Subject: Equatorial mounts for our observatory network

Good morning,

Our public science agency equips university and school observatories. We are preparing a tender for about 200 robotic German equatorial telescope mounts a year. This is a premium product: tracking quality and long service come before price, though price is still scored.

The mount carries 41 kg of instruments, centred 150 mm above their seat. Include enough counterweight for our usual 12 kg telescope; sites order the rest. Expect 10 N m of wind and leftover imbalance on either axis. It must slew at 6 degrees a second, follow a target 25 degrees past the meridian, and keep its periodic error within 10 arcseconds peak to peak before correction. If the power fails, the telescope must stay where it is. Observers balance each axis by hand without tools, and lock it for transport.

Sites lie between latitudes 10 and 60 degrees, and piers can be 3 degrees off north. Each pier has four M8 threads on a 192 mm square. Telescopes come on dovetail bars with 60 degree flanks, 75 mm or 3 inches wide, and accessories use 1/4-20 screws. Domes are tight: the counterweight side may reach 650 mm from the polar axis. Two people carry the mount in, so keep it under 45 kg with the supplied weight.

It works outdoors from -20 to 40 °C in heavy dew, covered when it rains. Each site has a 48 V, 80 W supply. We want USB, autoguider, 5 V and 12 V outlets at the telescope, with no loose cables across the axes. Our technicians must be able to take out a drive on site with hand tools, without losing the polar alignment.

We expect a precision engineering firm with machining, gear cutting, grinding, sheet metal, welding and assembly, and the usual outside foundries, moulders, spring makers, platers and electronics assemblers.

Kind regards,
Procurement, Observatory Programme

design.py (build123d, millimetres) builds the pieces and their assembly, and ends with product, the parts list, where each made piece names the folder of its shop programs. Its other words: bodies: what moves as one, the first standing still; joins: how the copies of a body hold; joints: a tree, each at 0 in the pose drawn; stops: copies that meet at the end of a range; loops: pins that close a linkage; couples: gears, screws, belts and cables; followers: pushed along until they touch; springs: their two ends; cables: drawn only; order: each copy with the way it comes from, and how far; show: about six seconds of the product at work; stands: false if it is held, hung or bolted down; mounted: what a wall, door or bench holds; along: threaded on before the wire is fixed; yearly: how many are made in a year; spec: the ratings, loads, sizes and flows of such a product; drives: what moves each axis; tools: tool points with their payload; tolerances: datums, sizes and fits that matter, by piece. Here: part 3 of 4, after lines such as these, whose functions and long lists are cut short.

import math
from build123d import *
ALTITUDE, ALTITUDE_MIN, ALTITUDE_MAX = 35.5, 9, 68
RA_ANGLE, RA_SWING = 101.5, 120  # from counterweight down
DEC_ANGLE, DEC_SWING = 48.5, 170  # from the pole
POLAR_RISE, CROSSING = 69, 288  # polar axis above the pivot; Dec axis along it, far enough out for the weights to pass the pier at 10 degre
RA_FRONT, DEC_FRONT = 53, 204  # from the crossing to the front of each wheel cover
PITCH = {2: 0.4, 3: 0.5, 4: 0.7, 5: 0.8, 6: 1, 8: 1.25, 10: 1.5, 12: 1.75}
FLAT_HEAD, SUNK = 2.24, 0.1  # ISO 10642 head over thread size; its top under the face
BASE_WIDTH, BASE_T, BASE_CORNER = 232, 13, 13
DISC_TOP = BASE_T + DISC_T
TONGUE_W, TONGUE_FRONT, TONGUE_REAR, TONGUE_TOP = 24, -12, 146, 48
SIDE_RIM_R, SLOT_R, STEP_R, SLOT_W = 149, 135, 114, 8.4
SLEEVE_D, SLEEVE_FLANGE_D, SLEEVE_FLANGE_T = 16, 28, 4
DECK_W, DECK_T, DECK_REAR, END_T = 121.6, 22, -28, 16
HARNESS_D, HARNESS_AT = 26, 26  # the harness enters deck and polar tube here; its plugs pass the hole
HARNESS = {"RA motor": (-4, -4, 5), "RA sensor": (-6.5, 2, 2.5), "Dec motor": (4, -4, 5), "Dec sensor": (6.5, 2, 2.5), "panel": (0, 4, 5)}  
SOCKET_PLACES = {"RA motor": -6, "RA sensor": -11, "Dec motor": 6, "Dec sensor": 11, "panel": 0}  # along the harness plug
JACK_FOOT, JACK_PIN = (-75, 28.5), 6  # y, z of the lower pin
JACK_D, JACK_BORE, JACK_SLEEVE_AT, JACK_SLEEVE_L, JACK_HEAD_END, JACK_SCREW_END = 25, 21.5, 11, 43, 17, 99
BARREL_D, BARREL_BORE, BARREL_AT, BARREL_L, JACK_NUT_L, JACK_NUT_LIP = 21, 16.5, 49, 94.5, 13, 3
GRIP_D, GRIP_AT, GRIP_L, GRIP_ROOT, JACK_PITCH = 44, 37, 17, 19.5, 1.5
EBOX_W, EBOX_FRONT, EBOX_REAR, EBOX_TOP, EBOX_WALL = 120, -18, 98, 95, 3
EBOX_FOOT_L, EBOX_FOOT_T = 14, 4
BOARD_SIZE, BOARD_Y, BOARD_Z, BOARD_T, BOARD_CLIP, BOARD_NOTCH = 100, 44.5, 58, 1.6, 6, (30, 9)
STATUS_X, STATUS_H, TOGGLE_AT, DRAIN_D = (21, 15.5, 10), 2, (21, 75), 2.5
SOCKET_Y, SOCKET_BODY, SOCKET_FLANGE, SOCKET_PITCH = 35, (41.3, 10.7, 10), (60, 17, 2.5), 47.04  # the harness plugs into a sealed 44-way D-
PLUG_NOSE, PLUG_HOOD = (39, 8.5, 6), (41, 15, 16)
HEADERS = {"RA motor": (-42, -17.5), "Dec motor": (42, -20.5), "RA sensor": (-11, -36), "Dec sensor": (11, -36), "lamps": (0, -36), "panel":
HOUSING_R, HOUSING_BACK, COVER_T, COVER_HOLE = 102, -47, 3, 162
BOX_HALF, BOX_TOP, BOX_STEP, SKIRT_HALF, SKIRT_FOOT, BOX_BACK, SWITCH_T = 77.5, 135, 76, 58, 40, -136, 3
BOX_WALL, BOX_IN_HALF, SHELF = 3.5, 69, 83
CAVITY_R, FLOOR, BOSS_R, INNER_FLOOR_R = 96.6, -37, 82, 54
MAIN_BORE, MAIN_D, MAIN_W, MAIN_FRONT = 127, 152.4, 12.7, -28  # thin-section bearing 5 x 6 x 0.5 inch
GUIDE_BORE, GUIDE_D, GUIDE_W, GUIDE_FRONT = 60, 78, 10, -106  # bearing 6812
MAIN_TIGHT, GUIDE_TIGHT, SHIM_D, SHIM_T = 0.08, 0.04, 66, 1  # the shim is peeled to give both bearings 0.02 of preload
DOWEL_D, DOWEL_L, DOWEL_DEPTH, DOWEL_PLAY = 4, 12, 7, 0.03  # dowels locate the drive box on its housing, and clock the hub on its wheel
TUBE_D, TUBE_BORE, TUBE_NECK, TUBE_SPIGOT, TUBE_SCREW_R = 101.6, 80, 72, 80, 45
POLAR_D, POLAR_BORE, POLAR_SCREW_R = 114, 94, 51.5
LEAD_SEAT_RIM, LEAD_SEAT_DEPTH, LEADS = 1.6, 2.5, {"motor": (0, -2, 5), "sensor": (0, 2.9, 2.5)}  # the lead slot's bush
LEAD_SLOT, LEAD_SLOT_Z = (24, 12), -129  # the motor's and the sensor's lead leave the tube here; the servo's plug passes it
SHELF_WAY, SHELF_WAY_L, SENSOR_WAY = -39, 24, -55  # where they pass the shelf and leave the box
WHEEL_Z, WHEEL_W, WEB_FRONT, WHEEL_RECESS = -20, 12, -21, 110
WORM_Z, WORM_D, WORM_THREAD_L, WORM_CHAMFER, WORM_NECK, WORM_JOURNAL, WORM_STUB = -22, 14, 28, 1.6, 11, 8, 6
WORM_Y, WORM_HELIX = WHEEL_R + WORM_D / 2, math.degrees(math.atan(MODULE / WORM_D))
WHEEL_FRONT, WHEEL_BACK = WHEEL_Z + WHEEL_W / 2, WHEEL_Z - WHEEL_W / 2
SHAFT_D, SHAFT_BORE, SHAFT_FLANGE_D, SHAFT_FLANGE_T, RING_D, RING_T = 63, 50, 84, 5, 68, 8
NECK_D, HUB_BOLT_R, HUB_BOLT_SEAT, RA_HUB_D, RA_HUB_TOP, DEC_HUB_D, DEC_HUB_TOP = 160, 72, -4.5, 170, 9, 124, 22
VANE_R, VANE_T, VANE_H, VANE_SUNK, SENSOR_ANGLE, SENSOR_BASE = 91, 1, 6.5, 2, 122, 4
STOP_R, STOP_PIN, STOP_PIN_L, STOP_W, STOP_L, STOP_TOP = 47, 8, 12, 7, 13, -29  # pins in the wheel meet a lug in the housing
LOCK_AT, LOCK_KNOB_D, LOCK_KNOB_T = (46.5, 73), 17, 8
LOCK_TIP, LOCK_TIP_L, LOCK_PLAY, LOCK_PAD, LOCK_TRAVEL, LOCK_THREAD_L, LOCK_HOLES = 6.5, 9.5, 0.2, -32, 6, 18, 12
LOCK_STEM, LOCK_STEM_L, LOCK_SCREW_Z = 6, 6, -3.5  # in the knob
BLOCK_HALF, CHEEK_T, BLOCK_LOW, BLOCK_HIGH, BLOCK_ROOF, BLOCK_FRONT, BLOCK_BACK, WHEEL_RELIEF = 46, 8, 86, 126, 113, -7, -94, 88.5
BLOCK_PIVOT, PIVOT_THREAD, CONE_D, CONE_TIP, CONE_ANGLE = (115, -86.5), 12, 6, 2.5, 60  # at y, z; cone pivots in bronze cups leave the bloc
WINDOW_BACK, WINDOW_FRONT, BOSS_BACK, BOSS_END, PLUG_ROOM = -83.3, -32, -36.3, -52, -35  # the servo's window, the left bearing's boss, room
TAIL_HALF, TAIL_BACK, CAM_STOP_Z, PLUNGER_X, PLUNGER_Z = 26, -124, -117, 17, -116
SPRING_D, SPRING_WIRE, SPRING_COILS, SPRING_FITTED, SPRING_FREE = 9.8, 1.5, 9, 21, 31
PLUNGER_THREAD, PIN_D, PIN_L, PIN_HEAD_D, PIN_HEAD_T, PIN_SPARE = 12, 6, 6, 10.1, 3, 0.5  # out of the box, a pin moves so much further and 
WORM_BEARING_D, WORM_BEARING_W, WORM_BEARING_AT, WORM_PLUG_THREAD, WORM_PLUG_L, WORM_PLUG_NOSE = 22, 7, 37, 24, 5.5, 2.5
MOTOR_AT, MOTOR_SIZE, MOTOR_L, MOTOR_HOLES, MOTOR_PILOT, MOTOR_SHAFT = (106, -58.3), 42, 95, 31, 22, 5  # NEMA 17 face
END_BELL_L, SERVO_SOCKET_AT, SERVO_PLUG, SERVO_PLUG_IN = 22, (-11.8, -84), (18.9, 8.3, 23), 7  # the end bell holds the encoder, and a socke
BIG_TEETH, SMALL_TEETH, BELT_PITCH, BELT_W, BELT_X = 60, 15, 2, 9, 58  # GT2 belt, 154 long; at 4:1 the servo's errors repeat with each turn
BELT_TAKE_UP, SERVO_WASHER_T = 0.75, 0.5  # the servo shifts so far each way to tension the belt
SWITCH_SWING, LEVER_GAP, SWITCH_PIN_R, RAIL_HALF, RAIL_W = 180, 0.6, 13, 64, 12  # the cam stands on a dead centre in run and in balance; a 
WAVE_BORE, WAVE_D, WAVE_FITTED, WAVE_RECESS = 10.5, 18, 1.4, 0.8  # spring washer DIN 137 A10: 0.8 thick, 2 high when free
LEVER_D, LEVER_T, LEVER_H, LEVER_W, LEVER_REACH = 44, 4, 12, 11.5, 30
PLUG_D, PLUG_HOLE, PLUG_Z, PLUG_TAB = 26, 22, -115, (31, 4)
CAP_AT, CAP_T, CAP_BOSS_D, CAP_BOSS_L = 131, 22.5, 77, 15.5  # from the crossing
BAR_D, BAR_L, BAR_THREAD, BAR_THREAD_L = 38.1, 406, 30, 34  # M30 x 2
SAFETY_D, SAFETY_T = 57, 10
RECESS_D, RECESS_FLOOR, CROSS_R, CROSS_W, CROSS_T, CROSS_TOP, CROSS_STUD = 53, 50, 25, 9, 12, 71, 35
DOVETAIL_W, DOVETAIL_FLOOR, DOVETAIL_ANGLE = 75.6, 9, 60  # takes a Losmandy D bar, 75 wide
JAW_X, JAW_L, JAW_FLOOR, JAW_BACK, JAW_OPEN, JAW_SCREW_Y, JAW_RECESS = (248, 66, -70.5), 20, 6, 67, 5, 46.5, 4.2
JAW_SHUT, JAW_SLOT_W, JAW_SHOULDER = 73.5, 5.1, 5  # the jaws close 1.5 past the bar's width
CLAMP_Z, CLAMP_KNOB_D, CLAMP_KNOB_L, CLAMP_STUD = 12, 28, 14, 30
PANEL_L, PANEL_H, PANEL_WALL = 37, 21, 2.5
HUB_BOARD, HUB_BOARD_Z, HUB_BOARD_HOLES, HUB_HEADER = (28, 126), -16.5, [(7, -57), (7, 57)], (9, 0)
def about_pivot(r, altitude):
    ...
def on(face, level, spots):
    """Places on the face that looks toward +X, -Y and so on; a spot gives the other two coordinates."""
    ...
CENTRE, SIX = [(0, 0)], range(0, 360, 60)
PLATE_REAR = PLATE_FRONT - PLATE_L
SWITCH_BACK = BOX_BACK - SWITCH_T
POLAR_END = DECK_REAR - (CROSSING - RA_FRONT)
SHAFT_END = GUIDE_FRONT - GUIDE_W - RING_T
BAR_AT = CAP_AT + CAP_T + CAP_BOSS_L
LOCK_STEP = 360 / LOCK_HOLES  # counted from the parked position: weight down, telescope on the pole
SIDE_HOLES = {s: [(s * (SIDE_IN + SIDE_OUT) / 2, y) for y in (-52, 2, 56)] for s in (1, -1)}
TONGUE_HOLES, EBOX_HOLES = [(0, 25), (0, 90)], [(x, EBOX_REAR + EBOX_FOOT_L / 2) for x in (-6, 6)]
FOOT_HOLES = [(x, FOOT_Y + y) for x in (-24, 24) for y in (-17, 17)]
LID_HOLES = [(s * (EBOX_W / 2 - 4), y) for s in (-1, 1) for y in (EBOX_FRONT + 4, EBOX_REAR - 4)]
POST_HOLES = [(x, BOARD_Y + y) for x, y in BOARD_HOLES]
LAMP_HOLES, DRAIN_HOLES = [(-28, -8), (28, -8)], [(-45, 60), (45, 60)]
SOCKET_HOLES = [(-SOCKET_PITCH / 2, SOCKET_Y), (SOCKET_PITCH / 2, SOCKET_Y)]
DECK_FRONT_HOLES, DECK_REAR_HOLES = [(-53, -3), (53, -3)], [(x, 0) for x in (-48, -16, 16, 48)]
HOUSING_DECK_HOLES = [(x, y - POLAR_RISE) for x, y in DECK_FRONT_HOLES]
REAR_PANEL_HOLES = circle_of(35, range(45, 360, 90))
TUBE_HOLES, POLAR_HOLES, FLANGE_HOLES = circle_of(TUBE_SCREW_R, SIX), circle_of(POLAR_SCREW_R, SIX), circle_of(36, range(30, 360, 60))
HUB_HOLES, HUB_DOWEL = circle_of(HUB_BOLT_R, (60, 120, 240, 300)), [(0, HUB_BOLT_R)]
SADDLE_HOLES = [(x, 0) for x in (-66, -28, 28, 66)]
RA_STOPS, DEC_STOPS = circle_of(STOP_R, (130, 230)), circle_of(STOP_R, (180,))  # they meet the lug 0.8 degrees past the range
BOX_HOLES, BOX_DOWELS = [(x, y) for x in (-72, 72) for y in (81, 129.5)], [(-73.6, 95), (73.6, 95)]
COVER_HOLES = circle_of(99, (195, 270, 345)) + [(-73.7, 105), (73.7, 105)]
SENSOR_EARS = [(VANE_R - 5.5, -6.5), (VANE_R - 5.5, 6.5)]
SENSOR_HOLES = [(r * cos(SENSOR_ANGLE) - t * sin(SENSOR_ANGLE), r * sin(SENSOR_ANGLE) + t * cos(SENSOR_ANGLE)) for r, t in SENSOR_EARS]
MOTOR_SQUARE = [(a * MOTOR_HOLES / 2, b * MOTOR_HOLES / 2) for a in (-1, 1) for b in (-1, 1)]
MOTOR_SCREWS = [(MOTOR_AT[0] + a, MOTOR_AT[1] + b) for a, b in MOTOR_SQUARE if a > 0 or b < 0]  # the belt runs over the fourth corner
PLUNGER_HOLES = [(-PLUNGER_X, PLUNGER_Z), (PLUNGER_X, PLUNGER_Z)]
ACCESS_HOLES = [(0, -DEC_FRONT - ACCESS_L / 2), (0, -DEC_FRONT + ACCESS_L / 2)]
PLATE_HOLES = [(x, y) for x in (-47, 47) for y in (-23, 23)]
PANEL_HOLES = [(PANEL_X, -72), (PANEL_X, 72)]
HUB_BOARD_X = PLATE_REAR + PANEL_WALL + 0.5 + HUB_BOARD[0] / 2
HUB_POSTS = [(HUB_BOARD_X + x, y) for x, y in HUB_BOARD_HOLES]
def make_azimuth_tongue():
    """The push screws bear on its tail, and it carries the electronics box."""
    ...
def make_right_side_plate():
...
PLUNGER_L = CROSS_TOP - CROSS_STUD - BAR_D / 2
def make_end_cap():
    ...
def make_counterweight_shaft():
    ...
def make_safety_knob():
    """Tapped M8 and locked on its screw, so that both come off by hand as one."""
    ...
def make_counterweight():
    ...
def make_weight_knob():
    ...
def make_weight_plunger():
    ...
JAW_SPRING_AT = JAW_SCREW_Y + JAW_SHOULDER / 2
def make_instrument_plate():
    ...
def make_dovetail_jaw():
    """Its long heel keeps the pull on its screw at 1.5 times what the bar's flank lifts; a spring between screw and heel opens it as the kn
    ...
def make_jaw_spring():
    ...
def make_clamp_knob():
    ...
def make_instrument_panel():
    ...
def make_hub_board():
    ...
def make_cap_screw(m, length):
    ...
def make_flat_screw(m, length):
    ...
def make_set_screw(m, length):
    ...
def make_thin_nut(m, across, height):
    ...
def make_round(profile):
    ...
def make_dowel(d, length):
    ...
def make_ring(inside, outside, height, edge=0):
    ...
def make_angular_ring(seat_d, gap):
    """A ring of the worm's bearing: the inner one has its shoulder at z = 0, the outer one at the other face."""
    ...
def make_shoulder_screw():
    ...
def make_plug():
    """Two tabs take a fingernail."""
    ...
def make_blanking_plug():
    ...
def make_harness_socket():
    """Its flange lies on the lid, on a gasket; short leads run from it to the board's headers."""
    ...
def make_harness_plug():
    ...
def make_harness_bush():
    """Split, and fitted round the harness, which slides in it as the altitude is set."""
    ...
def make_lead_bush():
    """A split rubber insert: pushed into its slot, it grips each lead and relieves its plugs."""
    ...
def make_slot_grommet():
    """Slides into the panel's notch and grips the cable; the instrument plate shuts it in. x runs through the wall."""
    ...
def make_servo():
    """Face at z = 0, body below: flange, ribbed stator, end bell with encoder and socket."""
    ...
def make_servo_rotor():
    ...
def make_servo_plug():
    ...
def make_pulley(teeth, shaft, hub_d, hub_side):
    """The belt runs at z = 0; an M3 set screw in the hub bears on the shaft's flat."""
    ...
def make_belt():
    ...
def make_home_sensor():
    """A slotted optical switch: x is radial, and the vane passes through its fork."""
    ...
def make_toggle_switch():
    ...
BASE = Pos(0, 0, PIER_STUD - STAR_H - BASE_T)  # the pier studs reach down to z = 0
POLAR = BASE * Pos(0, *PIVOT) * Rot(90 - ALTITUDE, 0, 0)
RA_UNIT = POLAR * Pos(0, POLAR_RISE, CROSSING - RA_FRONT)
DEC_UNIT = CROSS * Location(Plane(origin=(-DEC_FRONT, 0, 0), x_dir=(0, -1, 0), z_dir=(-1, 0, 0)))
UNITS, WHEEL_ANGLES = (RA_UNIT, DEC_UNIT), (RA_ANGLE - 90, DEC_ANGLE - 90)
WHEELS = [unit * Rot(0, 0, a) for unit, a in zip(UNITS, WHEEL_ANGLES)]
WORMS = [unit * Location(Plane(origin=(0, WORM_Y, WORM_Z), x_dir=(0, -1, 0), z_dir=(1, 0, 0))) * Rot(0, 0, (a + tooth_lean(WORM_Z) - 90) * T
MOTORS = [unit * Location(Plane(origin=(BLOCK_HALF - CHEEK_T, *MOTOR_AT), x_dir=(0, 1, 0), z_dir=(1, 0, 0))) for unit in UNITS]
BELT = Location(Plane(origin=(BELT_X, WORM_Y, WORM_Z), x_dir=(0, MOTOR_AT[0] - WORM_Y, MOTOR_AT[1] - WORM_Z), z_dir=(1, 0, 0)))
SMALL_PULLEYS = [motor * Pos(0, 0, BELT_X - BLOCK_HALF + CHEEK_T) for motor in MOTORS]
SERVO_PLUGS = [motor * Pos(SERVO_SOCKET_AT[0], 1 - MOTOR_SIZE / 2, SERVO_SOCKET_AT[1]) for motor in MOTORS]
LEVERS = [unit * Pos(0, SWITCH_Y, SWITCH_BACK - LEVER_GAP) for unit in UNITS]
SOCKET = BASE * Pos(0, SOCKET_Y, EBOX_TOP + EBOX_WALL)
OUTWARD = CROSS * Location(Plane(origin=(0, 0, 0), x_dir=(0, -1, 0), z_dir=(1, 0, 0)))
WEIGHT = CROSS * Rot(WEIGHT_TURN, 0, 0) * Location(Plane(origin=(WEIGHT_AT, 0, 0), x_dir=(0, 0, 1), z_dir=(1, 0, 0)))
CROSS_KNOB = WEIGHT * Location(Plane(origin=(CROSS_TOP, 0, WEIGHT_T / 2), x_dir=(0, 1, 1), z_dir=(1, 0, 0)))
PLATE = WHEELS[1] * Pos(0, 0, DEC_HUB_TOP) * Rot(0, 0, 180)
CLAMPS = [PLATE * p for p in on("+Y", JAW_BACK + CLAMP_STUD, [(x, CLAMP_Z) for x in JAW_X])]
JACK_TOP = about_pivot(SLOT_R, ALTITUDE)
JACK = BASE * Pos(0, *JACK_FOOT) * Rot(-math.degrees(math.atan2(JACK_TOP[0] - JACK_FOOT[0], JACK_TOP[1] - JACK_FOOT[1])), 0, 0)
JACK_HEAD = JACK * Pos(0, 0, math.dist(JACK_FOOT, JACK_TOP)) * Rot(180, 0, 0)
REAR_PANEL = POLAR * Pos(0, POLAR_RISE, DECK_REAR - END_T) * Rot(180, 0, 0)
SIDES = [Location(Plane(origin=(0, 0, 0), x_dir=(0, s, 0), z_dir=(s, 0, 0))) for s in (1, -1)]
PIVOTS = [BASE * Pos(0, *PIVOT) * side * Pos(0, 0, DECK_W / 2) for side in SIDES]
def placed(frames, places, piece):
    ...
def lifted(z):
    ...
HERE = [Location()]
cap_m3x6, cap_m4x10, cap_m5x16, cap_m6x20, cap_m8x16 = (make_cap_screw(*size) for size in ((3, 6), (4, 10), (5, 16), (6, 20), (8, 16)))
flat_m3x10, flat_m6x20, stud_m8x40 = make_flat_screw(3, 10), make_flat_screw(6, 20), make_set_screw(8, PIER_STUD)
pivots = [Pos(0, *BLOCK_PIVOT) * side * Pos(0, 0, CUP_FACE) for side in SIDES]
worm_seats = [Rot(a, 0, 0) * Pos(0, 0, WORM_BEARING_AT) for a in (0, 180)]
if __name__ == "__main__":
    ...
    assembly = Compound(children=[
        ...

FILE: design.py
        BASE * make_azimuth_tongue(),  # Azimuth tongue-1
        BASE * make_right_side_plate(),  # Right side plate-1
        BASE * make_left_side_plate(),  # Left side plate-1
        *placed([BASE], on("-Z", BASE_T + SUNK, SIDE_HOLES[1] + SIDE_HOLES[-1] + TONGUE_HOLES), flat_m6x20),  # Disc screw
        BASE * make_jack_foot(),  # Jack foot-1
        *placed([BASE], on("+Z", DISC_TOP - SUNK, FOOT_HOLES), make_flat_screw(4, 8)),  # Jack foot screw
        BASE * Pos(-9, *JACK_FOOT) * SIDES[0] * make_dowel(JACK_PIN, 18),  # Jack foot pin-1
        JACK * make_jack_lower_screw(),  # Jack lower screw-1
        JACK_HEAD * make_jack_upper_screw(),  # Jack upper screw-1
        *placed([JACK, JACK_HEAD], lifted(JACK_SLEEVE_AT), make_jack_sleeve()),  # Jack sleeve
        JACK * Pos(0, 0, BARREL_AT) * make_jack_barrel(),  # Jack barrel-1
        JACK * Pos(0, 0, BARREL_AT) * make_jack_nut(),  # Jack nut-1
        BASE * Pos(-40, *JACK_TOP) * SIDES[0] * make_dowel(JACK_PIN, 80),  # Jack head pin-1
        BASE * make_electronics_box(),  # Electronics box-1
        *placed([BASE], on("+Z", TONGUE_TOP + EBOX_FOOT_T, EBOX_HOLES), cap_m4x10),  # Electronics box screw
        *placed([BASE], on("-Z", TONGUE_TOP + EBOX_WALL, LAMP_HOLES), make_round([(0, -1), (2.9, -1), (2.9, 0), (2.5, 0), (2.5, 7.6, -2), (0, 7.6)])),  # Deck lamp
        BASE * on("+Y", EBOX_REAR - EBOX_WALL, [TOGGLE_AT])[0] * Rot(0, 0, 90) * make_toggle_switch(),  # Power switch-1
        BASE * on("+Y", EBOX_REAR, [TOGGLE_AT])[0] * make_thin_nut(6, 10, 3.2),  # Power switch nut-1
        BASE * Pos(0, BOARD_Y, BOARD_Z) * make_control_board(),  # Control board-1
        *placed([BASE], on("+Z", BOARD_Z + BOARD_T, POST_HOLES), cap_m3x6),  # Board screw
        BASE * make_electronics_lid(),  # Electronics lid-1
        SOCKET * make_harness_socket(),  # Harness socket-1
        *placed([BASE], on("+Z", EBOX_TOP + EBOX_WALL + SOCKET_FLANGE[2], SOCKET_HOLES), cap_m3x6),  # Harness socket screw
        SOCKET * Pos(0, 0, SOCKET_FLANGE[2]) * make_harness_plug(),  # Harness plug-1
        *placed([BASE], on("+Z", EBOX_TOP + EBOX_WALL - SUNK, LID_HOLES), flat_m3x10),  # Lid screw
        *placed(PIVOTS, HERE, make_pivot_sleeve()),  # Pivot sleeve
        *placed(PIVOTS, lifted(SLEEVE_L + SLEEVE_FLANGE_T), make_cap_screw(10, 40)),  # Pivot bolt
        POLAR * make_polar_deck(),  # Polar deck-1
        POLAR * Pos(0, -DECK_T / 2, HARNESS_AT) * Rot(90, 0, 0) * make_harness_bush(),  # Harness bush-1
        POLAR * make_polar_end_plate(),  # Polar end plate-1
        *placed([POLAR], on("-Z", DECK_REAR - END_T + 7, DECK_REAR_HOLES), cap_m6x20),  # Deck rear screw
        *placed([RA_UNIT], on("-Z", POLAR_END - END_T + 9, POLAR_HOLES), cap_m5x16),  # End plate screw
        *placed([RA_UNIT], on("+Z", FLOOR - 4, HOUSING_DECK_HOLES), cap_m8x16),  # Deck front screw, thread lock
        *placed([DEC_UNIT], on("-Z", HOUSING_BACK, HOUSING_DECK_HOLES), make_blanking_plug()),  # Blanking plug
        REAR_PANEL * make_rear_panel(),  # Rear panel-1
        *placed([REAR_PANEL], on("+Z", BOX_WALL - SUNK, REAR_PANEL_HOLES), flat_m3x10),  # Rear panel screw
        RA_UNIT * make_polar_tube(),  # Polar tube-1
        DEC_UNIT * make_dec_tube(),  # Dec tube-1
        *placed(HERE, [unit * Pos(0, d / 2 - LEAD_SEAT_DEPTH, LEAD_SLOT_Z) for unit, d in zip(UNITS, (POLAR_D, TUBE_D))], make_lead_bush()),  # Lead bush
        *placed(UNITS, HERE, make_wheel_housing()),  # Wheel housing
        *placed(UNITS, on("+Z", FLOOR - 5.2, TUBE_HOLES), cap_m5x16),  # Tube screw
        *placed(UNITS, [Rot(0, 0, SENSOR_ANGLE) * Pos(0, 0, FLOOR)], make_home_sensor()),  # Home sensor
        *placed(UNITS, on("-Z", HOUSING_BACK + 3.5, SENSOR_HOLES), make_cap_screw(3, 10)),  # Sensor screw
        *placed(UNITS, lifted(MAIN_FRONT - MAIN_W), make_ring(MAIN_BORE + 10.1, MAIN_D, MAIN_W, 0.8)),  # Main bearing outer ring
        *placed(UNITS, lifted(MAIN_FRONT - MAIN_W), make_ring(MAIN_BORE, MAIN_BORE + 10, MAIN_W, 0.8)),  # Main bearing inner ring
        *placed(UNITS, lifted(RING_AT), make_ring(GUIDE_BORE + 7.1, GUIDE_D, GUIDE_W, 0.4)),  # Guide bearing outer ring
        *placed(UNITS, lifted(RING_AT), make_ring(GUIDE_BORE, GUIDE_BORE + 7, GUIDE_W, 0.4)),  # Guide bearing inner ring
        *placed(WHEELS, HERE, make_worm_wheel()),  # Worm wheel
        *placed(WHEELS, [Rot(0, 0, VANE_FROM) * Pos(0, 0, WHEEL_BACK + VANE_SUNK - VANE_H)], make_home_vane()),  # Home vane
        *placed(HERE, [wheel * Pos(*spot, WEB_FRONT - STOP_PIN_L) for wheel, stops in zip(WHEELS, (RA_STOPS, DEC_STOPS)) for spot in stops], make_dowel(STOP_PIN, STOP_PIN_L)),  # Stop pin
        *placed(WHEELS, HERE, make_axis_shaft()),  # Axis shaft
        *placed(WHEELS, on("+Z", WEB_FRONT + SHAFT_FLANGE_T, FLANGE_HOLES), make_cap_screw(5, 12)),  # Shaft screw
        *placed(WHEELS, lifted(GUIDE_FRONT), make_ring(GUIDE_BORE + 0.2, SHIM_D, SHIM_T)),  # Preload shim
        *placed(WHEELS, lifted(SHAFT_END), make_preload_ring()),  # Preload ring
        *placed(WHEELS, on("+Z", WHEEL_FRONT - DOWEL_L / 2, HUB_DOWEL), make_dowel(DOWEL_D, DOWEL_L)),  # Hub dowel
        *placed(UNITS, on("+Z", HOUSING_BACK - DOWEL_L / 2, BOX_DOWELS), make_dowel(DOWEL_D, DOWEL_L)),  # Drive box dowel
        *placed(WHEELS, on("+Z", HUB_BOLT_SEAT, HUB_HOLES), cap_m6x20),  # Hub screw
        *placed(UNITS, HERE, make_wheel_cover()),  # Wheel cover
        *placed(UNITS, on("+Z", -SUNK, COVER_HOLES), make_flat_screw(2, 8)),  # Cover screw
        RA_UNIT * make_ra_drive_box(),  # RA drive box-1
        DEC_UNIT * make_dec_drive_box(),  # Dec drive box-1
        *placed(UNITS, on("+Z", HOUSING_BACK + 7, BOX_HOLES), make_cap_screw(4, 16)),  # Drive box screw
        *placed(HERE, [unit * Pos(0, BOX_TOP, PLUG_Z) * Rot(-90, 0, 0) for unit in UNITS] + [REAR_PANEL * Pos(0, 0, BOX_WALL)], make_plug()),  # Hole plug
        *placed(UNITS, HERE, make_worm_block()),  # Worm block
        *placed(UNITS, pivots, make_pivot_cup()),  # Pivot cup
        *placed(UNITS, pivots, make_block_pivot()),  # Block pivot
        *placed(WORMS, HERE, make_worm()),  # Worm
        *placed(WORMS, worm_seats, make_angular_ring(WORM_BEARING_D, 0.05)),  # Worm bearing outer ring
        *placed(WORMS, worm_seats, make_angular_ring(WORM_JOURNAL, 0)),  # Worm bearing inner ring
        *placed(UNITS, on("-X", -WORM_BEARING_END, [(WORM_Y, WORM_Z)]), make_worm_plug()),  # Worm plug
        *placed(WORMS, lifted(BELT_X), make_pulley(BIG_TEETH, WORM_STUB, 18, 1)),  # Worm pulley
        *placed(MOTORS, HERE, make_servo()),  # Servo motor
        *placed(MOTORS, HERE, make_servo_rotor()),  # Servo rotor
        *placed(SERVO_PLUGS, HERE, make_servo_plug()),  # Servo plug

        *placed(UNITS, on("+X", BLOCK_HALF, MOTOR_SCREWS), make_ring(3.2, 7, SERVO_WASHER_T)),  # Servo washer
        *placed(UNITS, on("+X", BLOCK_HALF + SERVO_WASHER_T, MOTOR_SCREWS), make_cap_screw(3, 12)),  # Servo screw
        *placed(SMALL_PULLEYS, HERE, make_pulley(SMALL_TEETH, MOTOR_SHAFT, 13, -1)),  # Servo pulley
        *placed(HERE, [p for worm, pulley in zip(WORMS, SMALL_PULLEYS) for p in (worm * on("+X", WORM_STUB / 2 + 3.5, [(0, SET_SCREW_X)])[0], pulley * on("+X", MOTOR_SHAFT / 2 + 3.5, [(0, BELT_X - SET_SCREW_X)])[0])], make_set_screw(3, 4)),  # Pulley set screw
        *placed(UNITS, [BELT], make_belt()),  # Belt
        *placed(UNITS, on("+Y", SHELF, PLUNGER_HOLES), make_plunger_pin()),  # Plunger pin
        *placed(UNITS, on("+Y", SPRING_AT, PLUNGER_HOLES), make_plunger_spring()),  # Plunger spring
        *placed(UNITS, on("+Y", SPRING_AT + SPRING_FITTED + 12, PLUNGER_HOLES), make_set_screw(PLUNGER_THREAD, 12)),  # Plunger screw
        *placed(UNITS, on("+Y", CAM_HIGH + 16, [(0, CAM_STOP_Z)]), make_set_screw(8, 16)),  # Cam stop
        RA_UNIT * make_ra_switch_plate(),  # RA switch plate-1
        DEC_UNIT * make_dec_switch_plate(),  # Dec switch plate-1
        *placed(UNITS, on("-Z", SWITCH_BACK + SUNK, BOX_HOLES), flat_m3x10),  # Switch plate screw
        *placed(LEVERS, lifted(CAM_NECK), make_switch_cam()),  # Switch cam
        *placed(LEVERS, HERE, make_ring(WAVE_BORE, WAVE_D, WAVE_FITTED)),  # Wave washer
        *placed(LEVERS, HERE, make_switch_lever()),  # Switch lever
        *placed(LEVERS, [Pos(-SWITCH_PIN_R, 0, -LEVER_T)], make_dowel(3, 6)),  # Lever pin
        *placed(LEVERS, on("-Z", 4.2 - LEVER_H, CENTRE), cap_m4x10),  # Lever screw
        *placed(UNITS, [Pos(*LOCK_AT)], make_lock_rod()),  # Lock rod
        *placed(UNITS, [Pos(*LOCK_AT, LOCK_END)], make_lock_knob()),  # Lock knob
        *placed(UNITS, [Pos(*LOCK_AT, LOCK_END) * on("+X", LOCK_FLAT + 5, [(0, LOCK_SCREW_Z)])[0]], make_set_screw(3, 5)),  # Lock knob screw
        WHEELS[0] * make_ra_hub(),  # RA hub-1
        *placed(WHEELS[:1], on("-Z", SADDLE_SEAT, SADDLE_HOLES), cap_m8x16),  # Saddle screw, thread lock
        DEC_UNIT * Pos(0, 0, -DEC_FRONT) * make_access_cover(),  # Access cover-1
        *placed([DEC_UNIT], on("+Y", ACCESS_FACE - SUNK, ACCESS_HOLES), flat_m3x10),  # Access cover screw
        OUTWARD * Pos(0, 0, CAP_AT) * make_end_cap(),  # End cap-1
        *placed([OUTWARD], on("+Z", CAP_AT + CAP_T - 5.2, TUBE_HOLES), make_cap_screw(5, 30)),  # End cap screw
        OUTWARD * Pos(0, 0, BAR_AT) * make_counterweight_shaft(),  # Counterweight shaft-1
        OUTWARD * Pos(0, 0, BAR_AT + BAR_L) * make_safety_knob(),  # Safety knob-1
        OUTWARD * Pos(0, 0, BAR_AT + BAR_L + SAFETY_T - SUNK) * make_flat_screw(8, 25),  # Safety screw-1
        WEIGHT * make_counterweight(),  # Counterweight-1
        CROSS_KNOB * Pos(0, 0, -CROSS_STUD - PLUNGER_L) * make_weight_plunger(),  # Weight plunger-1
        CROSS_KNOB * make_weight_knob(),  # Weight knob-1
        CROSS_KNOB * make_set_screw(10, CROSS_STUD),  # Weight stud-1
        WHEELS[1] * make_dec_hub(),  # Dec hub-1
        PLATE * make_instrument_plate(),  # Instrument plate-1
        *placed([PLATE], on("+Z", DOVETAIL_FLOOR - SUNK, PLATE_HOLES), flat_m6x20),  # Plate screw
        *placed([PLATE], [Pos(x, 0, 0) for x in JAW_X], make_dovetail_jaw()),  # Dovetail jaw
        *placed([PLATE], on("+Y", JAW_SPRING_AT, [(x, JAW_FLOOR + JAW_SLOT_W / 2) for x in JAW_X]), make_jaw_spring()),  # Jaw spring
        *placed([PLATE], on("+Z", JAW_FLOOR, [(x, JAW_SCREW_Y) for x in JAW_X]), make_shoulder_screw()),  # Jaw screw
        *placed(CLAMPS, HERE, make_clamp_knob()),  # Clamp knob
        *placed(CLAMPS, HERE, make_set_screw(6, CLAMP_STUD)),  # Clamp stud
        PLATE * make_instrument_panel(),  # Instrument panel-1
        PLATE * Pos(PLATE_REAR + PANEL_L - PANEL_WALL, 0, 0) * make_slot_grommet(),  # Panel grommet-1
        PLATE * Pos(HUB_BOARD_X, 0, HUB_BOARD_Z) * make_hub_board(),  # Hub board-1
        *placed([PLATE], on("+Z", HUB_BOARD_Z + BOARD_T, HUB_POSTS), cap_m3x6),  # Hub board screw
        *placed([PLATE], on("-Z", 4.2 - PANEL_H, PANEL_HOLES), make_cap_screw(4, 25)),  # Panel screw
    ])


# ---- The product
ALU, HARD_ALU, STAINLESS, BRASS, BRONZE, TOUGH = "aluminium 6061-T6", "aluminium 7075-T6", "stainless steel 303", "brass C360", "phosphor bronze", "alloy steel 42CrMo4"  # the last as sold, about 30 HRC
RED, BLACK, BRIGHT = "#8c1430 anodised aluminium", "#17171b anodised aluminium", "stainless steel"
AXES, DECK_SCREW, SADDLE_SCREW = ("RA", "Dec"), "Deck front screw, thread lock", "Saddle screw, thread lock"


def made(name, material, finish, *threads):
    return {name: {"folder": name.lower().replace(" ", "_"), "material": material, "finish": finish, **({"threads": list(threads)} if threads else {})}}


def thread(male, d, pitch, start, end):
    return {"male": male, "d": d, "pitch": pitch, "from": list(start), "to": list(end)}


def along_z(male, d, pitch, z0, z1, at=(0, 0)):
    return thread(male, d, pitch, (*at, z0), (*at, z1))


def screws(finish=BRIGHT, **sizes):
    return {name.replace("_", " "): {"bought": size, "finish": finish} for name, size in sizes.items()}


def unit(bought, finish, material, grams, **more):
    return {"bought": bought, "finish": finish, "material": material, "grams": grams, **more}


def point(frame, *p):
    return [round(v, 3) for v in (frame * Pos(*p)).position]


def way(frame, *v):
    return [round(b - a, 6) for a, b in zip(frame.position, (frame * Pos(*v)).position)]


def copies(name, count, k=0):
    """The k-th set of so many copies."""
    return [f"{name}-{k * count + i + 1}" for i in range(count)]


def sets(k, **counts):
    return [copy for name, count in counts.items() for copy in copies(name.replace("_", " "), count, k)]


def put(names, frame=None, direction=(0, 0, 1), travel=60, **more):
    return {"put": [names] if isinstance(names, str) else names, **({"from": way(frame, *direction), "travel": travel} if frame is not None else {}), **more}


def group(name, *steps):
    return {"group": name, "steps": list(steps)}


def joint(name, kind, on_body, moves, frame, at=(0, 0, 0), axis=(0, 0, 1), **more):
    return {"name": name, "type": kind, "on": on_body, "moves": moves, "at": point(frame, *at), "axis": way(frame, *axis), **more}


X, Y, BACK = (1, 0, 0), (0, 1, 0), (0, 0, -1)
HOUSINGS, ROTORS, TUBES = ("polar body", "Dec body"), ("Dec body", "instrument plate"), ("Polar tube-1", "Dec tube-1")
STOP_COPIES = (["Stop pin-1", "Stop pin-2"], ["Stop pin-3"])
SERVO = "brushless DC servo motor NEMA 17 x 81, 48 V, 0.185 N m rated, 0.55 N m peak, 4000 rpm, with Hall sensors, incremental encoder with index, and 12-way socket"
MAIN_BEARING, GUIDE_BEARING = "four-point contact thin-section ball bearing 127 x 152.4 x 12.7, shielded, internal clearance 0.05 to 0.075", "ball bearing 6812-ZZ C3 60 x 78 x 10"
WORM_BEARING = "angular contact ball bearing 708A P4, 30 degrees, 8 x 22 x 7"
BOX_THREADS = [thread(False, PIVOT_THREAD, 1, (s * BOX_HALF, *BLOCK_PIVOT), (s * BOX_IN_HALF, *BLOCK_PIVOT)) for s in (1, -1)]
# At tracking speed the greased worm runs with a friction of 0.12, so its efficiency is 0.28, and it locks itself. Belt and bearings pass 0.96.
# 0.185 N m x 4 (belt) x 270 (worm) x 0.28 x 0.96 gives 53 N m. The current limit, 3 A or 0.31 N m at the servo, sets the peak.
# The mount is balanced before it runs. This one weight balances 14 kg; the full 41 kg, centred 150 above the plate (155 N m), takes four on the shaft.
RATED, PEAK, SLEW, IMBALANCE = 53, 90, 6, 10  # the last: what wind and a balanced telescope ask, N m


def fixed_parts(k):
    return sets(k, Wheel_housing=1, Tube_screw=6, Home_sensor=1, Sensor_screw=2, Main_bearing_outer_ring=1, Guide_bearing_outer_ring=1, Wheel_cover=1, Cover_screw=5, Drive_box_screw=4,
                Drive_box_dowel=2, Hole_plug=1, Lead_bush=1, Block_pivot=2, Switch_plate_screw=4, Wave_washer=1) + [TUBES[k], f"{AXES[k]} drive box-1", f"{AXES[k]} switch plate-1"]


def turning_parts(k):
    return sets(k, Worm_wheel=1, Home_vane=1, Axis_shaft=1, Shaft_screw=6, Preload_shim=1, Preload_ring=1, Hub_dowel=1, Hub_screw=4, Main_bearing_inner_ring=1, Guide_bearing_inner_ring=1) + [f"{AXES[k]} hub-1", *STOP_COPIES[k]]


def drive_bodies(k):
    a, n = AXES[k], k + 1
    return {f"{a} worm block": sets(k, Worm_block=1, Pivot_cup=2, Worm_bearing_outer_ring=2, Worm_plug=1, Servo_motor=1, Servo_plug=1, Servo_washer=3, Servo_screw=3, Belt=1,
                                    Plunger_spring=2, Plunger_screw=2, Cam_stop=1),
            **{f"{a} plunger {i}": [pin] for i, pin in enumerate(copies("Plunger pin", 2, k), 1)},
            f"{a} worm": sets(k, Worm=1, Worm_bearing_inner_ring=2, Worm_pulley=1) + [f"Pulley set screw-{2 * n - 1}"],
            f"{a} servo": sets(k, Servo_rotor=1, Servo_pulley=1) + [f"Pulley set screw-{2 * n}"],
            f"{a} switch": sets(k, Switch_cam=1, Switch_lever=1, Lever_pin=1, Lever_screw=1),
            f"{a} lock": sets(k, Lock_rod=1, Lock_knob=1, Lock_knob_screw=1)}


def drive_joints(k):
    a, n, frame, housing = AXES[k], k + 1, UNITS[k], HOUSINGS[k]
    angle, swing = ((RA_ANGLE, RA_SWING), (DEC_ANGLE, DEC_SWING))[k]
    to_hole = -(angle % LOCK_STEP)
    return [joint(a, "hinge", housing, ROTORS[k], frame, range=[-swing - angle, swing - angle]),
            joint(f"{a} mesh", "hinge", housing, f"{a} worm block", frame, (0, *BLOCK_PIVOT), (-1, 0, 0), range=[0, 3.5]),
            *[joint(f"{a} plunger {i}", "slide", f"{a} worm block", f"{a} plunger {i}", frame, (x, SHELF, z), Y, range=[-PIN_SPARE, 2]) for i, (x, z) in enumerate(PLUNGER_HOLES, 1)],
            joint(f"{a} worm", "hinge", f"{a} worm block", f"{a} worm", WORMS[k]),
            joint(f"{a} servo", "hinge", f"{a} worm block", f"{a} servo", MOTORS[k]),
            joint(f"{a} switch", "hinge", housing, f"{a} switch", LEVERS[k], range=[0, SWITCH_SWING], holds_by=[f"Wave washer-{n}", f"Switch lever-{n}"]),
            joint(f"{a} lock", "screw", housing, f"{a} lock", frame, (*LOCK_AT, FLOOR), pitch=PITCH[8], range=[0, 360 * LOCK_TRAVEL / PITCH[8]], after={a: round(to_hole, 3)})]


def drive_joins(k):
    n = k + 1
    return [[f"Home vane-{n}", f"Worm wheel-{n}", "glue"], *[[pin, f"Worm wheel-{n}", "press"] for pin in STOP_COPIES[k]], [f"Lever pin-{n}", f"Switch lever-{n}", "press"],
            [f"Lead bush-{n}", TUBES[k], "press"], [f"Hole plug-{n}", f"{AXES[k]} drive box-1", "snap"],
            [TUBES[k], f"Wheel housing-{n}", "press"], [f"Hub dowel-{n}", f"Worm wheel-{n}", "press"], *[[pin, f"Wheel housing-{n}", "press"] for pin in copies("Drive box dowel", 2, k)],
            [f"Main bearing inner ring-{n}", f"Worm wheel-{n}", "press"], [f"Guide bearing inner ring-{n}", f"Axis shaft-{n}", "press"],
            [f"Main bearing outer ring-{n}", f"Wheel housing-{n}", "glue"], [f"Guide bearing outer ring-{n}", TUBES[k], "glue"],  # retaining compound; the preload holds each on its shoulder
            *[[ring, f"Worm-{n}", "press"] for ring in copies("Worm bearing inner ring", 2, k)], *[[cup, f"Worm block-{n}", "press"] for cup in copies("Pivot cup", 2, k)],
            [f"Servo plug-{n}", f"Servo motor-{n}", "press"], [f"Worm plug-{n}", f"Worm block-{n}", "glue"]]  # thread lock keeps the preload


def axis_steps(k):
    a, n, u = AXES[k], k + 1, UNITS[k]
    one = lambda name: f"{name}-{n}"
    ends = [(2 * k + 1, (1, 0, 0)), (2 * k + 2, (-1, 0, 0))]
    return [group(f"{a} wheel", put(one("Worm wheel")), put(one("Home vane"), u, BACK, 30), put(STOP_COPIES[k], u, BACK, 30), put([one("Main bearing inner ring"), one("Main bearing outer ring")], u, BACK, 30),
                  put(one("Hub dowel"), u, travel=15), put(one("Axis shaft"), u, travel=130), put(copies("Shaft screw", 6, k), u, travel=30)),
            group(f"{a} worm", put(one("Worm")), *[put([f"Worm bearing inner ring-{i}", f"Worm bearing outer ring-{i}"], u, side, 40) for i, side in ends]),
            group(f"{a} block", put(one("Worm block")), *[put(f"Pivot cup-{i}", u, side, 15) for i, side in ends], put(f"@{a} worm", u, (-1, 0, 0), 145), put(one("Worm plug"), u, (-1, 0, 0), 30),
                  put([one("Servo motor"), one("Servo rotor")], u, Y, 50), put(one("Worm pulley"), u, X, 30), put(one("Servo pulley"), u, X, 30),
                  put(f"Pulley set screw-{2 * n - 1}", WORMS[k], X, 12), put(f"Pulley set screw-{2 * n}", MOTORS[k], X, 12), put(one("Belt"), in_place="wound"),  # slipped over the pulleys
                  put(copies("Servo washer", 3, k), u, X, 30), put(copies("Servo screw", 3, k), u, X, 30),  # tightened while the servo is drawn back in its wide holes with 40 N
                  put(one("Cam stop"), u, Y, 25), put(copies("Plunger pin", 2, k), u, Y, 50), put(copies("Plunger spring", 2, k), u, Y, 45), put(copies("Plunger screw", 2, k), u, Y, 20)),
            group(f"{a} lever", put(one("Switch lever")), put(one("Lever pin"), u, travel=10)),
            group(f"{a} switch", put(f"{a} switch plate-1"), put(one("Switch cam"), u, travel=30), put(one("Wave washer"), u, BACK, 10), put(f"@{a} lever", u, BACK, 15), put(one("Lever screw"), u, BACK, 20)),
            group(f"{a} unit", put(one("Wheel housing")), put(copies("Drive box dowel", 2, k), u, BACK, 15), put(TUBES[k], u, BACK, 20), put(copies("Tube screw", 6, k), u), put(one("Lead bush"), u, Y, 12), put(one("Home sensor"), u), put(copies("Sensor screw", 2, k), u, BACK, 20),
                  *([put("Polar deck-1", u, BACK, 200), put(copies(DECK_SCREW, 2), u), put("Harness bush-1", u, (0, -1, 0), 12)] if k == 0 else [put(copies("Blanking plug", 2), u, BACK, 15)]),
                  put(f"@{a} wheel", u, travel=140), put(one("Preload shim"), u, BACK, 240), put([one("Guide bearing inner ring"), one("Guide bearing outer ring")], u, BACK, 240), put(one("Preload ring"), u, BACK, 240),
                  put(f"{a} drive box-1", path=[way(u, 0, 0, -7), way(u, 0, 40, 0)]), put(copies("Drive box screw", 4, k), u), put(f"@{a} block", path=[way(u, 0, 2, 0), way(u, 0, 0, -340)]),
                  *[put(f"Block pivot-{i}", u, side, 50) for i, side in ends], put(one("Servo plug"), u, BACK, 70), put(one("Lock rod"), u, BACK, 130), put(f"@{a} switch", path=[way(u, 0, 0, -30), way(u, 0, 120, 0)]),
                  put(copies("Switch plate screw", 4, k), u, BACK, 20), put(one("Lock knob"), u, BACK, 15), put(one("Lock knob screw"), u, X, 10),
                  put(one("Hole plug"), u, Y, 15), put(one("Wheel cover"), u, travel=20), put(copies("Cover screw", 5, k), u, travel=20),
                  *([put("Polar end plate-1", u, BACK, 20), put(copies("End plate screw", 6) + copies("Deck rear screw", 4), u, BACK, 40), put("Rear panel-1", u, BACK, 10),
                     put(copies("Rear panel screw", 4), u, BACK, 20), put("Hole plug-3", u, BACK, 15)] if k == 0 else
                    [put("RA hub-1", RA_UNIT, BACK, 30), put(copies(SADDLE_SCREW, 4), RA_UNIT, BACK, 40), put("Dec hub-1", u, travel=30), put(copies("Hub screw", 4, 1), u),
                     put("End cap-1", u, BACK, 20), put(copies("End cap screw", 6), u, BACK, 50)]))]


KNOBS = copies("Star knob", 4) + copies("Azimuth knob", 2) + copies("Star knob", 2, 2)
KNOB_STUDS = copies("Pier stud", 4) + copies("Azimuth screw", 2) + copies("Altitude clamp stud", 2)
AZ_BACK_OFF, AZ_TURNS = 9, 360 / PITCH[8]
JACK_TURNS = [(math.dist(JACK_FOOT, about_pivot(SLOT_R, a)) - math.dist(JACK_FOOT, JACK_TOP)) / 2 / JACK_PITCH * 360 for a in (ALTITUDE_MIN, ALTITUDE_MAX)]


def lead(d, stations, finish="black rubber"):
    return {"d": d, "finish": finish, "through": [[body, point(frame, *at), way(frame, *Vector(heading).normalized())] for body, frame, at, heading in stations]}


def to_socket(header, height):
    """From its header on the board to the socket in the lid."""
    (a, b), x = HEADERS[header], SOCKET_PLACES[header]
    return [("wedge", BASE, (a, BOARD_Y + b, BOARD_Z + BOARD_T + height), (x - a, SOCKET_Y - BOARD_Y - b, 30)), ("wedge", SOCKET, (x, 0, -SOCKET_BODY[2]), (x - a, 0, 30))]


def from_plug(header):
    """From the harness plug through the deck into the polar tube, where 25 mm of slack lie for the altitude's travel."""
    x, z, _ = HARNESS[header]
    return [("wedge", SOCKET, (SOCKET_PLACES[header], PLUG_HOOD[1] / 2, SOCKET_FLANGE[2] + PLUG_HOOD[2] / 2), Y), ("polar body", POLAR, (x, -DECK_T / 2 - 1.2, HARNESS_AT + z), Y),
            ("polar body", POLAR, (x, POLAR_RISE - POLAR_BORE / 2, HARNESS_AT + z), Y), ("polar body", POLAR, (2 * x, POLAR_RISE + 20 - 2 * z, HARNESS_AT + 28), (0, 0, 1))]


def through_ra(x, y):
    """Up the hollow polar shaft, where it twists, and into the Dec tube."""
    return [("polar body", RA_UNIT, (x, y, SHAFT_END - 12), (0, 0, 1)), ("Dec body", WHEELS[0], (x, y, SADDLE_SEAT - 4), (0, 0, 1)), ("Dec body", WHEELS[0], (x, y, RA_FRONT - TUBE_BORE / 2), (0, 0, 1))]


def into_box(k, name):
    """Out of the tube and up through the drive box's shelf."""
    z, x = LEAD_SLOT_Z + LEADS[name][1], SHELF_WAY + {"motor": 2, "sensor": -5}[name]
    stations = (((0, TUBE_BORE / 2 - 2, z), Y), ((0, POLAR_D / 2, z), Y), ((x / 2, 70, z + 3), (-1, 0.2, 0.3)), ((x, SHELF, BOX_BACK + 16), (-0.4, 1, 0.4)))
    return [(HOUSINGS[k], UNITS[k], *station) for station in stations]


def to_servo(k):
    return into_box(k, "motor") + [(f"{AXES[k]} worm block", SERVO_PLUGS[k], (0, SERVO_PLUG_IN - SERVO_PLUG[2], 0), Y)]


def to_sensor(k):
    stations = (((SENSOR_WAY, 92, -108), (-1, 0.2, 1)), ((SENSOR_WAY - 7, 93, -88), (0, 0, 1)), ((SENSOR_WAY - 6, 93, FLOOR - 7), (0, 0, 1)))
    socket = [(HOUSINGS[k], UNITS[k] * Rot(0, 0, SENSOR_ANGLE), (VANE_R + out, 0, FLOOR + 3), (-1, 0, 0)) for out in (7.5, 4.9)]
    return into_box(k, "sensor") + [(HOUSINGS[k], UNITS[k], *station) for station in stations] + socket


def to_panel():
    z = -CABLE_WAY[1] / 2
    return [("Dec body", DEC_UNIT, (0, 0, SHAFT_END - 35), (0, 0, 1)), ("instrument plate", PLATE, (0, 0, z - 22), (0, 0, 1)), ("instrument plate", PLATE, (-22, 0, z), (-1, 0, 0)),
            ("instrument plate", PLATE, (-DEC_HUB_D / 2, 0, z), (-1, 0, 0)), ("instrument plate", PLATE, (HUB_BOARD_X + HUB_HEADER[0] + 2, 0, z), (-1, 0, 0))]


def to_switch(side):
    x, y = HEADERS["switch"]
    return [("wedge", BASE, (x, BOARD_Y + y + 1.25 * side, BOARD_Z + BOARD_T + 7), (0, 0, 1)), ("wedge", BASE, (-8, EBOX_REAR - 23, EBOX_TOP - 10 - 1.5 * side), X),
            ("wedge", BASE, (TOGGLE_AT[0], EBOX_REAR - EBOX_WALL - 10, TOGGLE_AT[1] - 2.5 * side), Y)]


def to_lamp(x, y, side):
    pin, top = math.copysign(2, x) + side, BOARD_Z + BOARD_T + 6
    return [("wedge", BASE, (pin, BOARD_Y + HEADERS["lamps"][1], top), (0, -1, 1)), ("wedge", BASE, (x / 2 + side, y - 2, top + 2), (x, -10, -8)), ("wedge", BASE, (x + side, y, TONGUE_TOP + EBOX_WALL + 1), BACK)]


# Electrics. The 48 V 1.66 A (80 W) desk supply plugs into the control board's keyed inlet: fuse 3 A, power switch, blocking diode, suppressor.
#   48 V: two three-phase bridges of 100 V transistors (limited to 3 A, read on a shunt), one for each servo, through its 12-way lead.
#     Hall sensors and encoder (A, B, index) come back inside that lead's screen, each through a filter. An axis homes on the first index past its sensor's edge.
#   12 V 1 A (step-down on the control board): the gate drivers, and through the panel cable the instrument panel's outlet.
#   5 V 2 A (step-down): encoders, home sensors (3-way leads), deck lamps, and by the panel cable the hub and its outlets.
#   3.3 V 0.2 A (from 5 V): the two axis controllers, joystick and temperature sensor.
# The worms hold the axes without brakes. There is no stop button: the current limit halts a servo, and the power switch cuts both.
CABLES = [
    *[lead(HARNESS[header][2], to_socket(header, 9 if "motor" in header else 6)) for header in HARNESS],
    *[lead(HARNESS[header][2], from_plug(header) + onward) for header, onward in (
        ("RA motor", to_servo(0)), ("RA sensor", to_sensor(0)), ("Dec motor", through_ra(4, 3) + to_servo(1)),
        ("Dec sensor", through_ra(7, -3) + to_sensor(1)), ("panel", through_ra(-2, -3) + to_panel()))],
    *[lead(1.6, to_switch(side), "red plastic") for side in (1, -1)],
    *[lead(1, to_lamp(*lamp, side), finish) for lamp in LAMP_HOLES for side, finish in ((1, "red plastic"), (-1, "black plastic"))],
]

product = {
    "name": "Robotic German equatorial telescope mount",
    "yearly": 200,
    "pieces": {
        **made("Base plate", ALU, BLACK), **made("Azimuth block", ALU, BLACK), **made("Star knob", ALU, BLACK), **made("Azimuth knob", ALU, BLACK),
        **made("Azimuth disc", ALU, RED), **made("Azimuth tongue", ALU, BLACK), **made("Right side plate", ALU, RED), **made("Left side plate", ALU, RED), **made("Jack foot", ALU, RED),
        **made("Jack lower screw", STAINLESS, "blackened steel", along_z(True, 10, JACK_PITCH, JACK_HEAD_END + 3, JACK_SCREW_END)),
        **made("Jack upper screw", STAINLESS, "blackened steel", along_z(True, 16, JACK_PITCH, JACK_HEAD_END + 3, JACK_SCREW_END)),
        **made("Jack barrel", ALU, BLACK, along_z(False, 16, JACK_PITCH, BARREL_L - 20, BARREL_L)), **made("Jack nut", BRASS, "brass", along_z(False, 10, JACK_PITCH, 0, JACK_NUT_L)),
        **made("Jack sleeve", ALU, BLACK), **made("Pivot sleeve", STAINLESS, BRIGHT),
        **made("Electronics box", ALU, BLACK), **made("Electronics lid", ALU, BLACK), **made("Control board", "FR4", "red plastic"),
        **made("Polar deck", ALU, RED), **made("Polar end plate", ALU, RED), **made("Rear panel", ALU, BLACK), **made("Polar tube", ALU, RED), **made("Dec tube", ALU, RED),
        **made("Wheel housing", ALU, BLACK, along_z(False, 8, PITCH[8], HOUSING_BACK, LOCK_PAD, LOCK_AT)), **made("Wheel cover", ALU, BLACK), **made("Worm wheel", HARD_ALU, "#55524c anodised aluminium"),
        **made("Home vane", "aluminium 5052-H32", BLACK), **made("Axis shaft", ALU, "aluminium", along_z(True, GUIDE_BORE, 1, SHAFT_END, RING_AT)),
        **made("Preload ring", BRASS, "brass", along_z(False, GUIDE_BORE, 1, 0, RING_T)),
        **made("RA drive box", ALU, BLACK, *BOX_THREADS), **made("Dec drive box", ALU, BLACK, *BOX_THREADS), **made("RA switch plate", ALU, BLACK), **made("Dec switch plate", ALU, BLACK),
        **made("Worm block", ALU, BLACK, thread(False, WORM_PLUG_THREAD, 1, (BOSS_END, WORM_Y, WORM_Z), (BOSS_END + WORM_PLUG_L + 0.5, WORM_Y, WORM_Z))), **made("Worm", BRASS, "brass"),
        **made("Worm plug", STAINLESS, BRIGHT, along_z(True, WORM_PLUG_THREAD, 1, WORM_PLUG_NOSE, WORM_PLUG_NOSE + WORM_PLUG_L)),
        **made("Block pivot", TOUGH, "nickel", along_z(True, PIVOT_THREAD, 1, PIVOT_NECK, PIVOT_SCREW_L)), **made("Pivot cup", BRONZE, "bronze"), **made("Plunger pin", BRASS, "brass"),
        **made("Plunger spring", "stainless steel 304", BRIGHT), **made("Switch cam", TOUGH, "nickel"), **made("Switch lever", ALU, BLACK),
        **made("Lock rod", TOUGH, "nickel", along_z(True, 8, PITCH[8], LOCK_SHOULDER - LOCK_THREAD_L, LOCK_SHOULDER)), **made("Lock knob", ALU, BLACK),
        **made("RA hub", ALU, BLACK), **made("Dec hub", ALU, BLACK), **made("Access cover", ALU, RED), **made("End cap", ALU, RED, along_z(False, BAR_THREAD, 2, -4, CAP_T + CAP_BOSS_L)),
        **made("Counterweight shaft", STAINLESS, BRIGHT, along_z(True, BAR_THREAD, 2, -BAR_THREAD_L, -4)), **made("Safety knob", ALU, BLACK),
        **made("Counterweight", STAINLESS, BRIGHT), **made("Weight knob", ALU, BLACK), **made("Weight plunger", BRASS, "brass"),
        **made("Instrument plate", ALU, BLACK), **made("Dovetail jaw", STAINLESS, BRIGHT), **made("Jaw spring", "stainless steel 304", BRIGHT),
        **made("Clamp knob", ALU, BLACK), **made("Instrument panel", ALU, BLACK), **made("Hub board", "FR4", "red plastic"),
        **screws(Centre_pin="ISO2338 12x20", Azimuth_block_screw="ISO4762 M5x16", Pier_stud="ISO4026 M8x40", Azimuth_screw="ISO4026 M8x50", Altitude_clamp_stud="ISO4026 M8x40",
                 Hold_down_bolt="ISO4762 M8x20", Disc_screw="ISO10642 M6x20", Jack_foot_screw="ISO10642 M4x8",
                 Electronics_box_screw="ISO4762 M4x10", Board_screw="ISO4762 M3x6", Lid_screw="ISO10642 M3x10", Pivot_bolt="ISO4762 M10x40", Power_switch_nut="ISO4035 M6x0.75",
                 Deck_rear_screw="ISO4762 M6x20", End_plate_screw="ISO4762 M5x16", Rear_panel_screw="ISO10642 M3x10", Tube_screw="ISO4762 M5x16",
                 Lock_knob_screw="ISO4026 M3x5", Sensor_screw="ISO4762 M3x10", Stop_pin="ISO2338 8x12", Shaft_screw="ISO4762 M5x12", Hub_screw="ISO4762 M6x20", Drive_box_screw="ISO4762 M4x16",
                 Hub_dowel="ISO2338 4x12", Drive_box_dowel="ISO2338 4x12", Harness_socket_screw="ISO4762 M3x6",
                 Servo_washer="ISO7089 M3", Servo_screw="ISO4762 M3x12", Pulley_set_screw="ISO4026 M3x4", Plunger_screw="ISO4026 M12x12",
                 Switch_plate_screw="ISO10642 M3x10", Lever_pin="ISO2338 3x6", Lever_screw="ISO4762 M4x10",
                 Access_cover_screw="ISO10642 M3x10", End_cap_screw="ISO4762 M5x30", Safety_screw="ISO10642 M8x25", Weight_stud="ISO4026 M10x35", Plate_screw="ISO10642 M6x20",
                 Clamp_stud="ISO4026 M6x30", Hub_board_screw="ISO4762 M3x6", Panel_screw="ISO4762 M4x25"),
        **{name: {"bought": "ISO4762 M8x16", "finish": BRIGHT} for name in (DECK_SCREW, SADDLE_SCREW)},
        **screws("blackened steel", Cover_screw="ISO10642 M2x8", Cam_stop="ISO4026 M8x16"), **screws("black plastic", Altitude_clamp_washer="NYLON M8"),
        "Hold down washer": unit("large washer ISO 7093 8.4 x 24 x 2", BRIGHT, "stainless steel 304", 6),
        "Jack foot pin": unit("hardened dowel pin ISO 8734 6 x 18", BRIGHT, "stainless steel 420", 4), "Jack head pin": unit("hardened dowel pin ISO 8734 6 x 80", BRIGHT, "stainless steel 420", 18),
        "Jaw screw": unit("shoulder screw M4, shoulder 5 x 8", BRIGHT, "stainless steel 304", 3, threads=[along_z(True, 4, PITCH[4], 0, -5.5)]),
        "Bubble level": unit("bull's-eye level 15 x 8", "clear", "acrylic", 2),
        "Deck lamp": unit("red LED 5 mm, 20 mA, with leads", "red plastic", "PC", 1),
        "Power switch": unit("miniature toggle switch 60 V 3 A", BRIGHT, "brass C360", 5, threads=[along_z(True, 6, 0.75, 0, 7)]),
        "Wave washer": unit("curved spring washer, form A, 10.5 x 18 x 0.8, 2 high when free", BRIGHT, "stainless spring steel 301", 1),
        "Preload shim": unit("laminated peel shim 60.2 x 66 x 1, in layers of 0.025", BRIGHT, "stainless steel 304", 4.5),
        "Harness socket": unit("sealed 44-way D-sub panel socket, 125 V 3 A, IP67, with gasket", "black plastic", "PBT-GF30", 16),
        "Harness plug": unit("sealed 44-way D-sub plug, 125 V 3 A, with latch and a low side-entry hood with strain relief", "black plastic", "PBT-GF30", 24),
        "Servo plug": unit("keyed latching plug Micro-Fit 3.0, 2 x 6 ways, 5 A, with boot", "black plastic", "PA6", 4),
        "Panel grommet": unit("slide-in rubber grommet with strain relief, bore 5 for a 10 x 9 notch", "black rubber", "rubber EPDM", 0.5),
        "Harness bush": unit("split rubber edge bush, bore 22 for a 26 hole", "black rubber", "rubber EPDM", 1.8),
        "Lead bush": unit("split rubber cable bush with strain relief, two leads, for a 24 x 12 slot", "black rubber", "rubber EPDM", 2.5),
        "Hole plug": unit("snap-in hole plug for a 22 hole", "black plastic", "PA6", 2),
        "Blanking plug": unit("snap-in hole plug for a 9 hole", "#17171b plastic", "PA6", 0.3),
        "Home sensor": unit("slotted optical home sensor 5 V, 3 mm gap, with two M3 inserts and lead", "black plastic", "PC", 2, threads=[along_z(False, 3, PITCH[3], 0, SENSOR_BASE, at) for at in SENSOR_EARS]),
        "Main bearing outer ring": unit(MAIN_BEARING, "steel", "bearing steel 100Cr6", 220), "Main bearing inner ring": unit(MAIN_BEARING, "steel", "bearing steel 100Cr6", 170),
        "Guide bearing outer ring": unit(GUIDE_BEARING, "steel", "bearing steel 100Cr6", 62), "Guide bearing inner ring": unit(GUIDE_BEARING, "steel", "bearing steel 100Cr6", 42),
        "Worm bearing outer ring": unit(WORM_BEARING, "steel", "bearing steel 100Cr6", 8.5), "Worm bearing inner ring": unit(WORM_BEARING, "steel", "bearing steel 100Cr6", 3.5),

        "Servo motor": unit(SERVO, "black paint", "aluminium 6061-T6", 520, threads=[along_z(False, 3, PITCH[3], 0, -5.5, at) for at in MOTOR_SQUARE]), "Servo rotor": unit(SERVO, "steel", "steel C45", 160),
        "Worm pulley": unit("timing pulley GT2, 60 teeth, bore 6", "aluminium", ALU, 31, threads=[thread(False, 3, PITCH[3], (9, 0, SET_SCREW_X - BELT_X), (WORM_STUB / 2, 0, SET_SCREW_X - BELT_X))]),
        "Servo pulley": unit("timing pulley GT2, 15 teeth, bore 5", "aluminium", ALU, 3, threads=[thread(False, 3, PITCH[3], (6.5, 0, BELT_X - SET_SCREW_X), (MOTOR_SHAFT / 2, 0, BELT_X - SET_SCREW_X))]),
        "Belt": unit("toothed belt GT2, 2 mm pitch, 154 long, 9 wide", "black rubber", "rubber CR", 2),
    },
    "bodies": {
        "base": [],
        "right azimuth screw": ["Azimuth knob-1", "Azimuth screw-1"], "left azimuth screw": ["Azimuth knob-2", "Azimuth screw-2"],
        "wedge": sets(0, Azimuth_disc=1, Azimuth_tongue=1, Right_side_plate=1, Left_side_plate=1, Disc_screw=8, Jack_foot=1, Jack_foot_screw=4, Jack_foot_pin=1, Electronics_box=1,
                      Electronics_box_screw=2, Deck_lamp=2, Power_switch=1, Power_switch_nut=1, Control_board=1, Board_screw=4, Electronics_lid=1, Lid_screw=4,
                      Harness_socket=1, Harness_socket_screw=2, Harness_plug=1),
        "jack foot": ["Jack lower screw-1", "Jack sleeve-1"], "jack barrel": ["Jack barrel-1", "Jack nut-1"], "jack head": ["Jack upper screw-1", "Jack sleeve-2"],
        "polar body": fixed_parts(0) + ["Hole plug-3"] + copies(DECK_SCREW, 2) + sets(0, Polar_deck=1, Harness_bush=1, Polar_end_plate=1, Deck_rear_screw=4, End_plate_screw=6, Rear_panel=1, Rear_panel_screw=4,
                                                              Pivot_sleeve=2, Pivot_bolt=2, Jack_head_pin=1, Altitude_clamp_washer=2),
        "right altitude clamp": ["Star knob-5", "Altitude clamp stud-1"], "left altitude clamp": ["Star knob-6", "Altitude clamp stud-2"],
        "Dec body": turning_parts(0) + fixed_parts(1) + copies(SADDLE_SCREW, 4) + sets(0, Blanking_plug=2, Access_cover=1, Access_cover_screw=2, End_cap=1, End_cap_screw=6, Counterweight_shaft=1, Safety_knob=1, Safety_screw=1),
        "counterweight": ["Counterweight-1", "Weight plunger-1"], "weight knob": ["Weight knob-1", "Weight stud-1"],
        "instrument plate": turning_parts(1) + sets(0, Instrument_plate=1, Plate_screw=4, Jaw_screw=3, Jaw_spring=3, Instrument_panel=1, Panel_grommet=1, Hub_board=1, Hub_board_screw=2, Panel_screw=2),
        **drive_bodies(0), **drive_bodies(1),
        **{f"jaw {n}": [f"Dovetail jaw-{n}"] for n in (1, 2, 3)}, **{f"clamp {n}": [f"Clamp knob-{n}", f"Clamp stud-{n}"] for n in (1, 2, 3)},
    },
    "joins": [
        ["Centre pin-1", "Base plate-1", "press"], ["Bubble level-1", "Base plate-1", "glue"], ["Jack foot pin-1", "Jack foot-1", "press"],
        ["Jack sleeve-1", "Jack lower screw-1", "press"], ["Jack sleeve-2", "Jack upper screw-1", "press"], ["Jack nut-1", "Jack barrel-1", "press"],
        ["Harness plug-1", "Harness socket-1", "press"], ["Harness bush-1", "Polar deck-1", "press"], ["Hole plug-3", "Rear panel-1", "snap"], *[[plug, "Wheel housing-2", "snap"] for plug in copies("Blanking plug", 2)],
        *[[lamp, "Electronics box-1", "glue"] for lamp in copies("Deck lamp", 2)],
        *[[knob, stud, "glue"] for knob, stud in zip(KNOBS + copies("Clamp knob", 3) + ["Weight knob-1", "Safety knob-1"], KNOB_STUDS + copies("Clamp stud", 3) + ["Weight stud-1", "Safety screw-1"])],  # studs are screwed in with thread lock
        *drive_joins(0), *drive_joins(1),
    ],
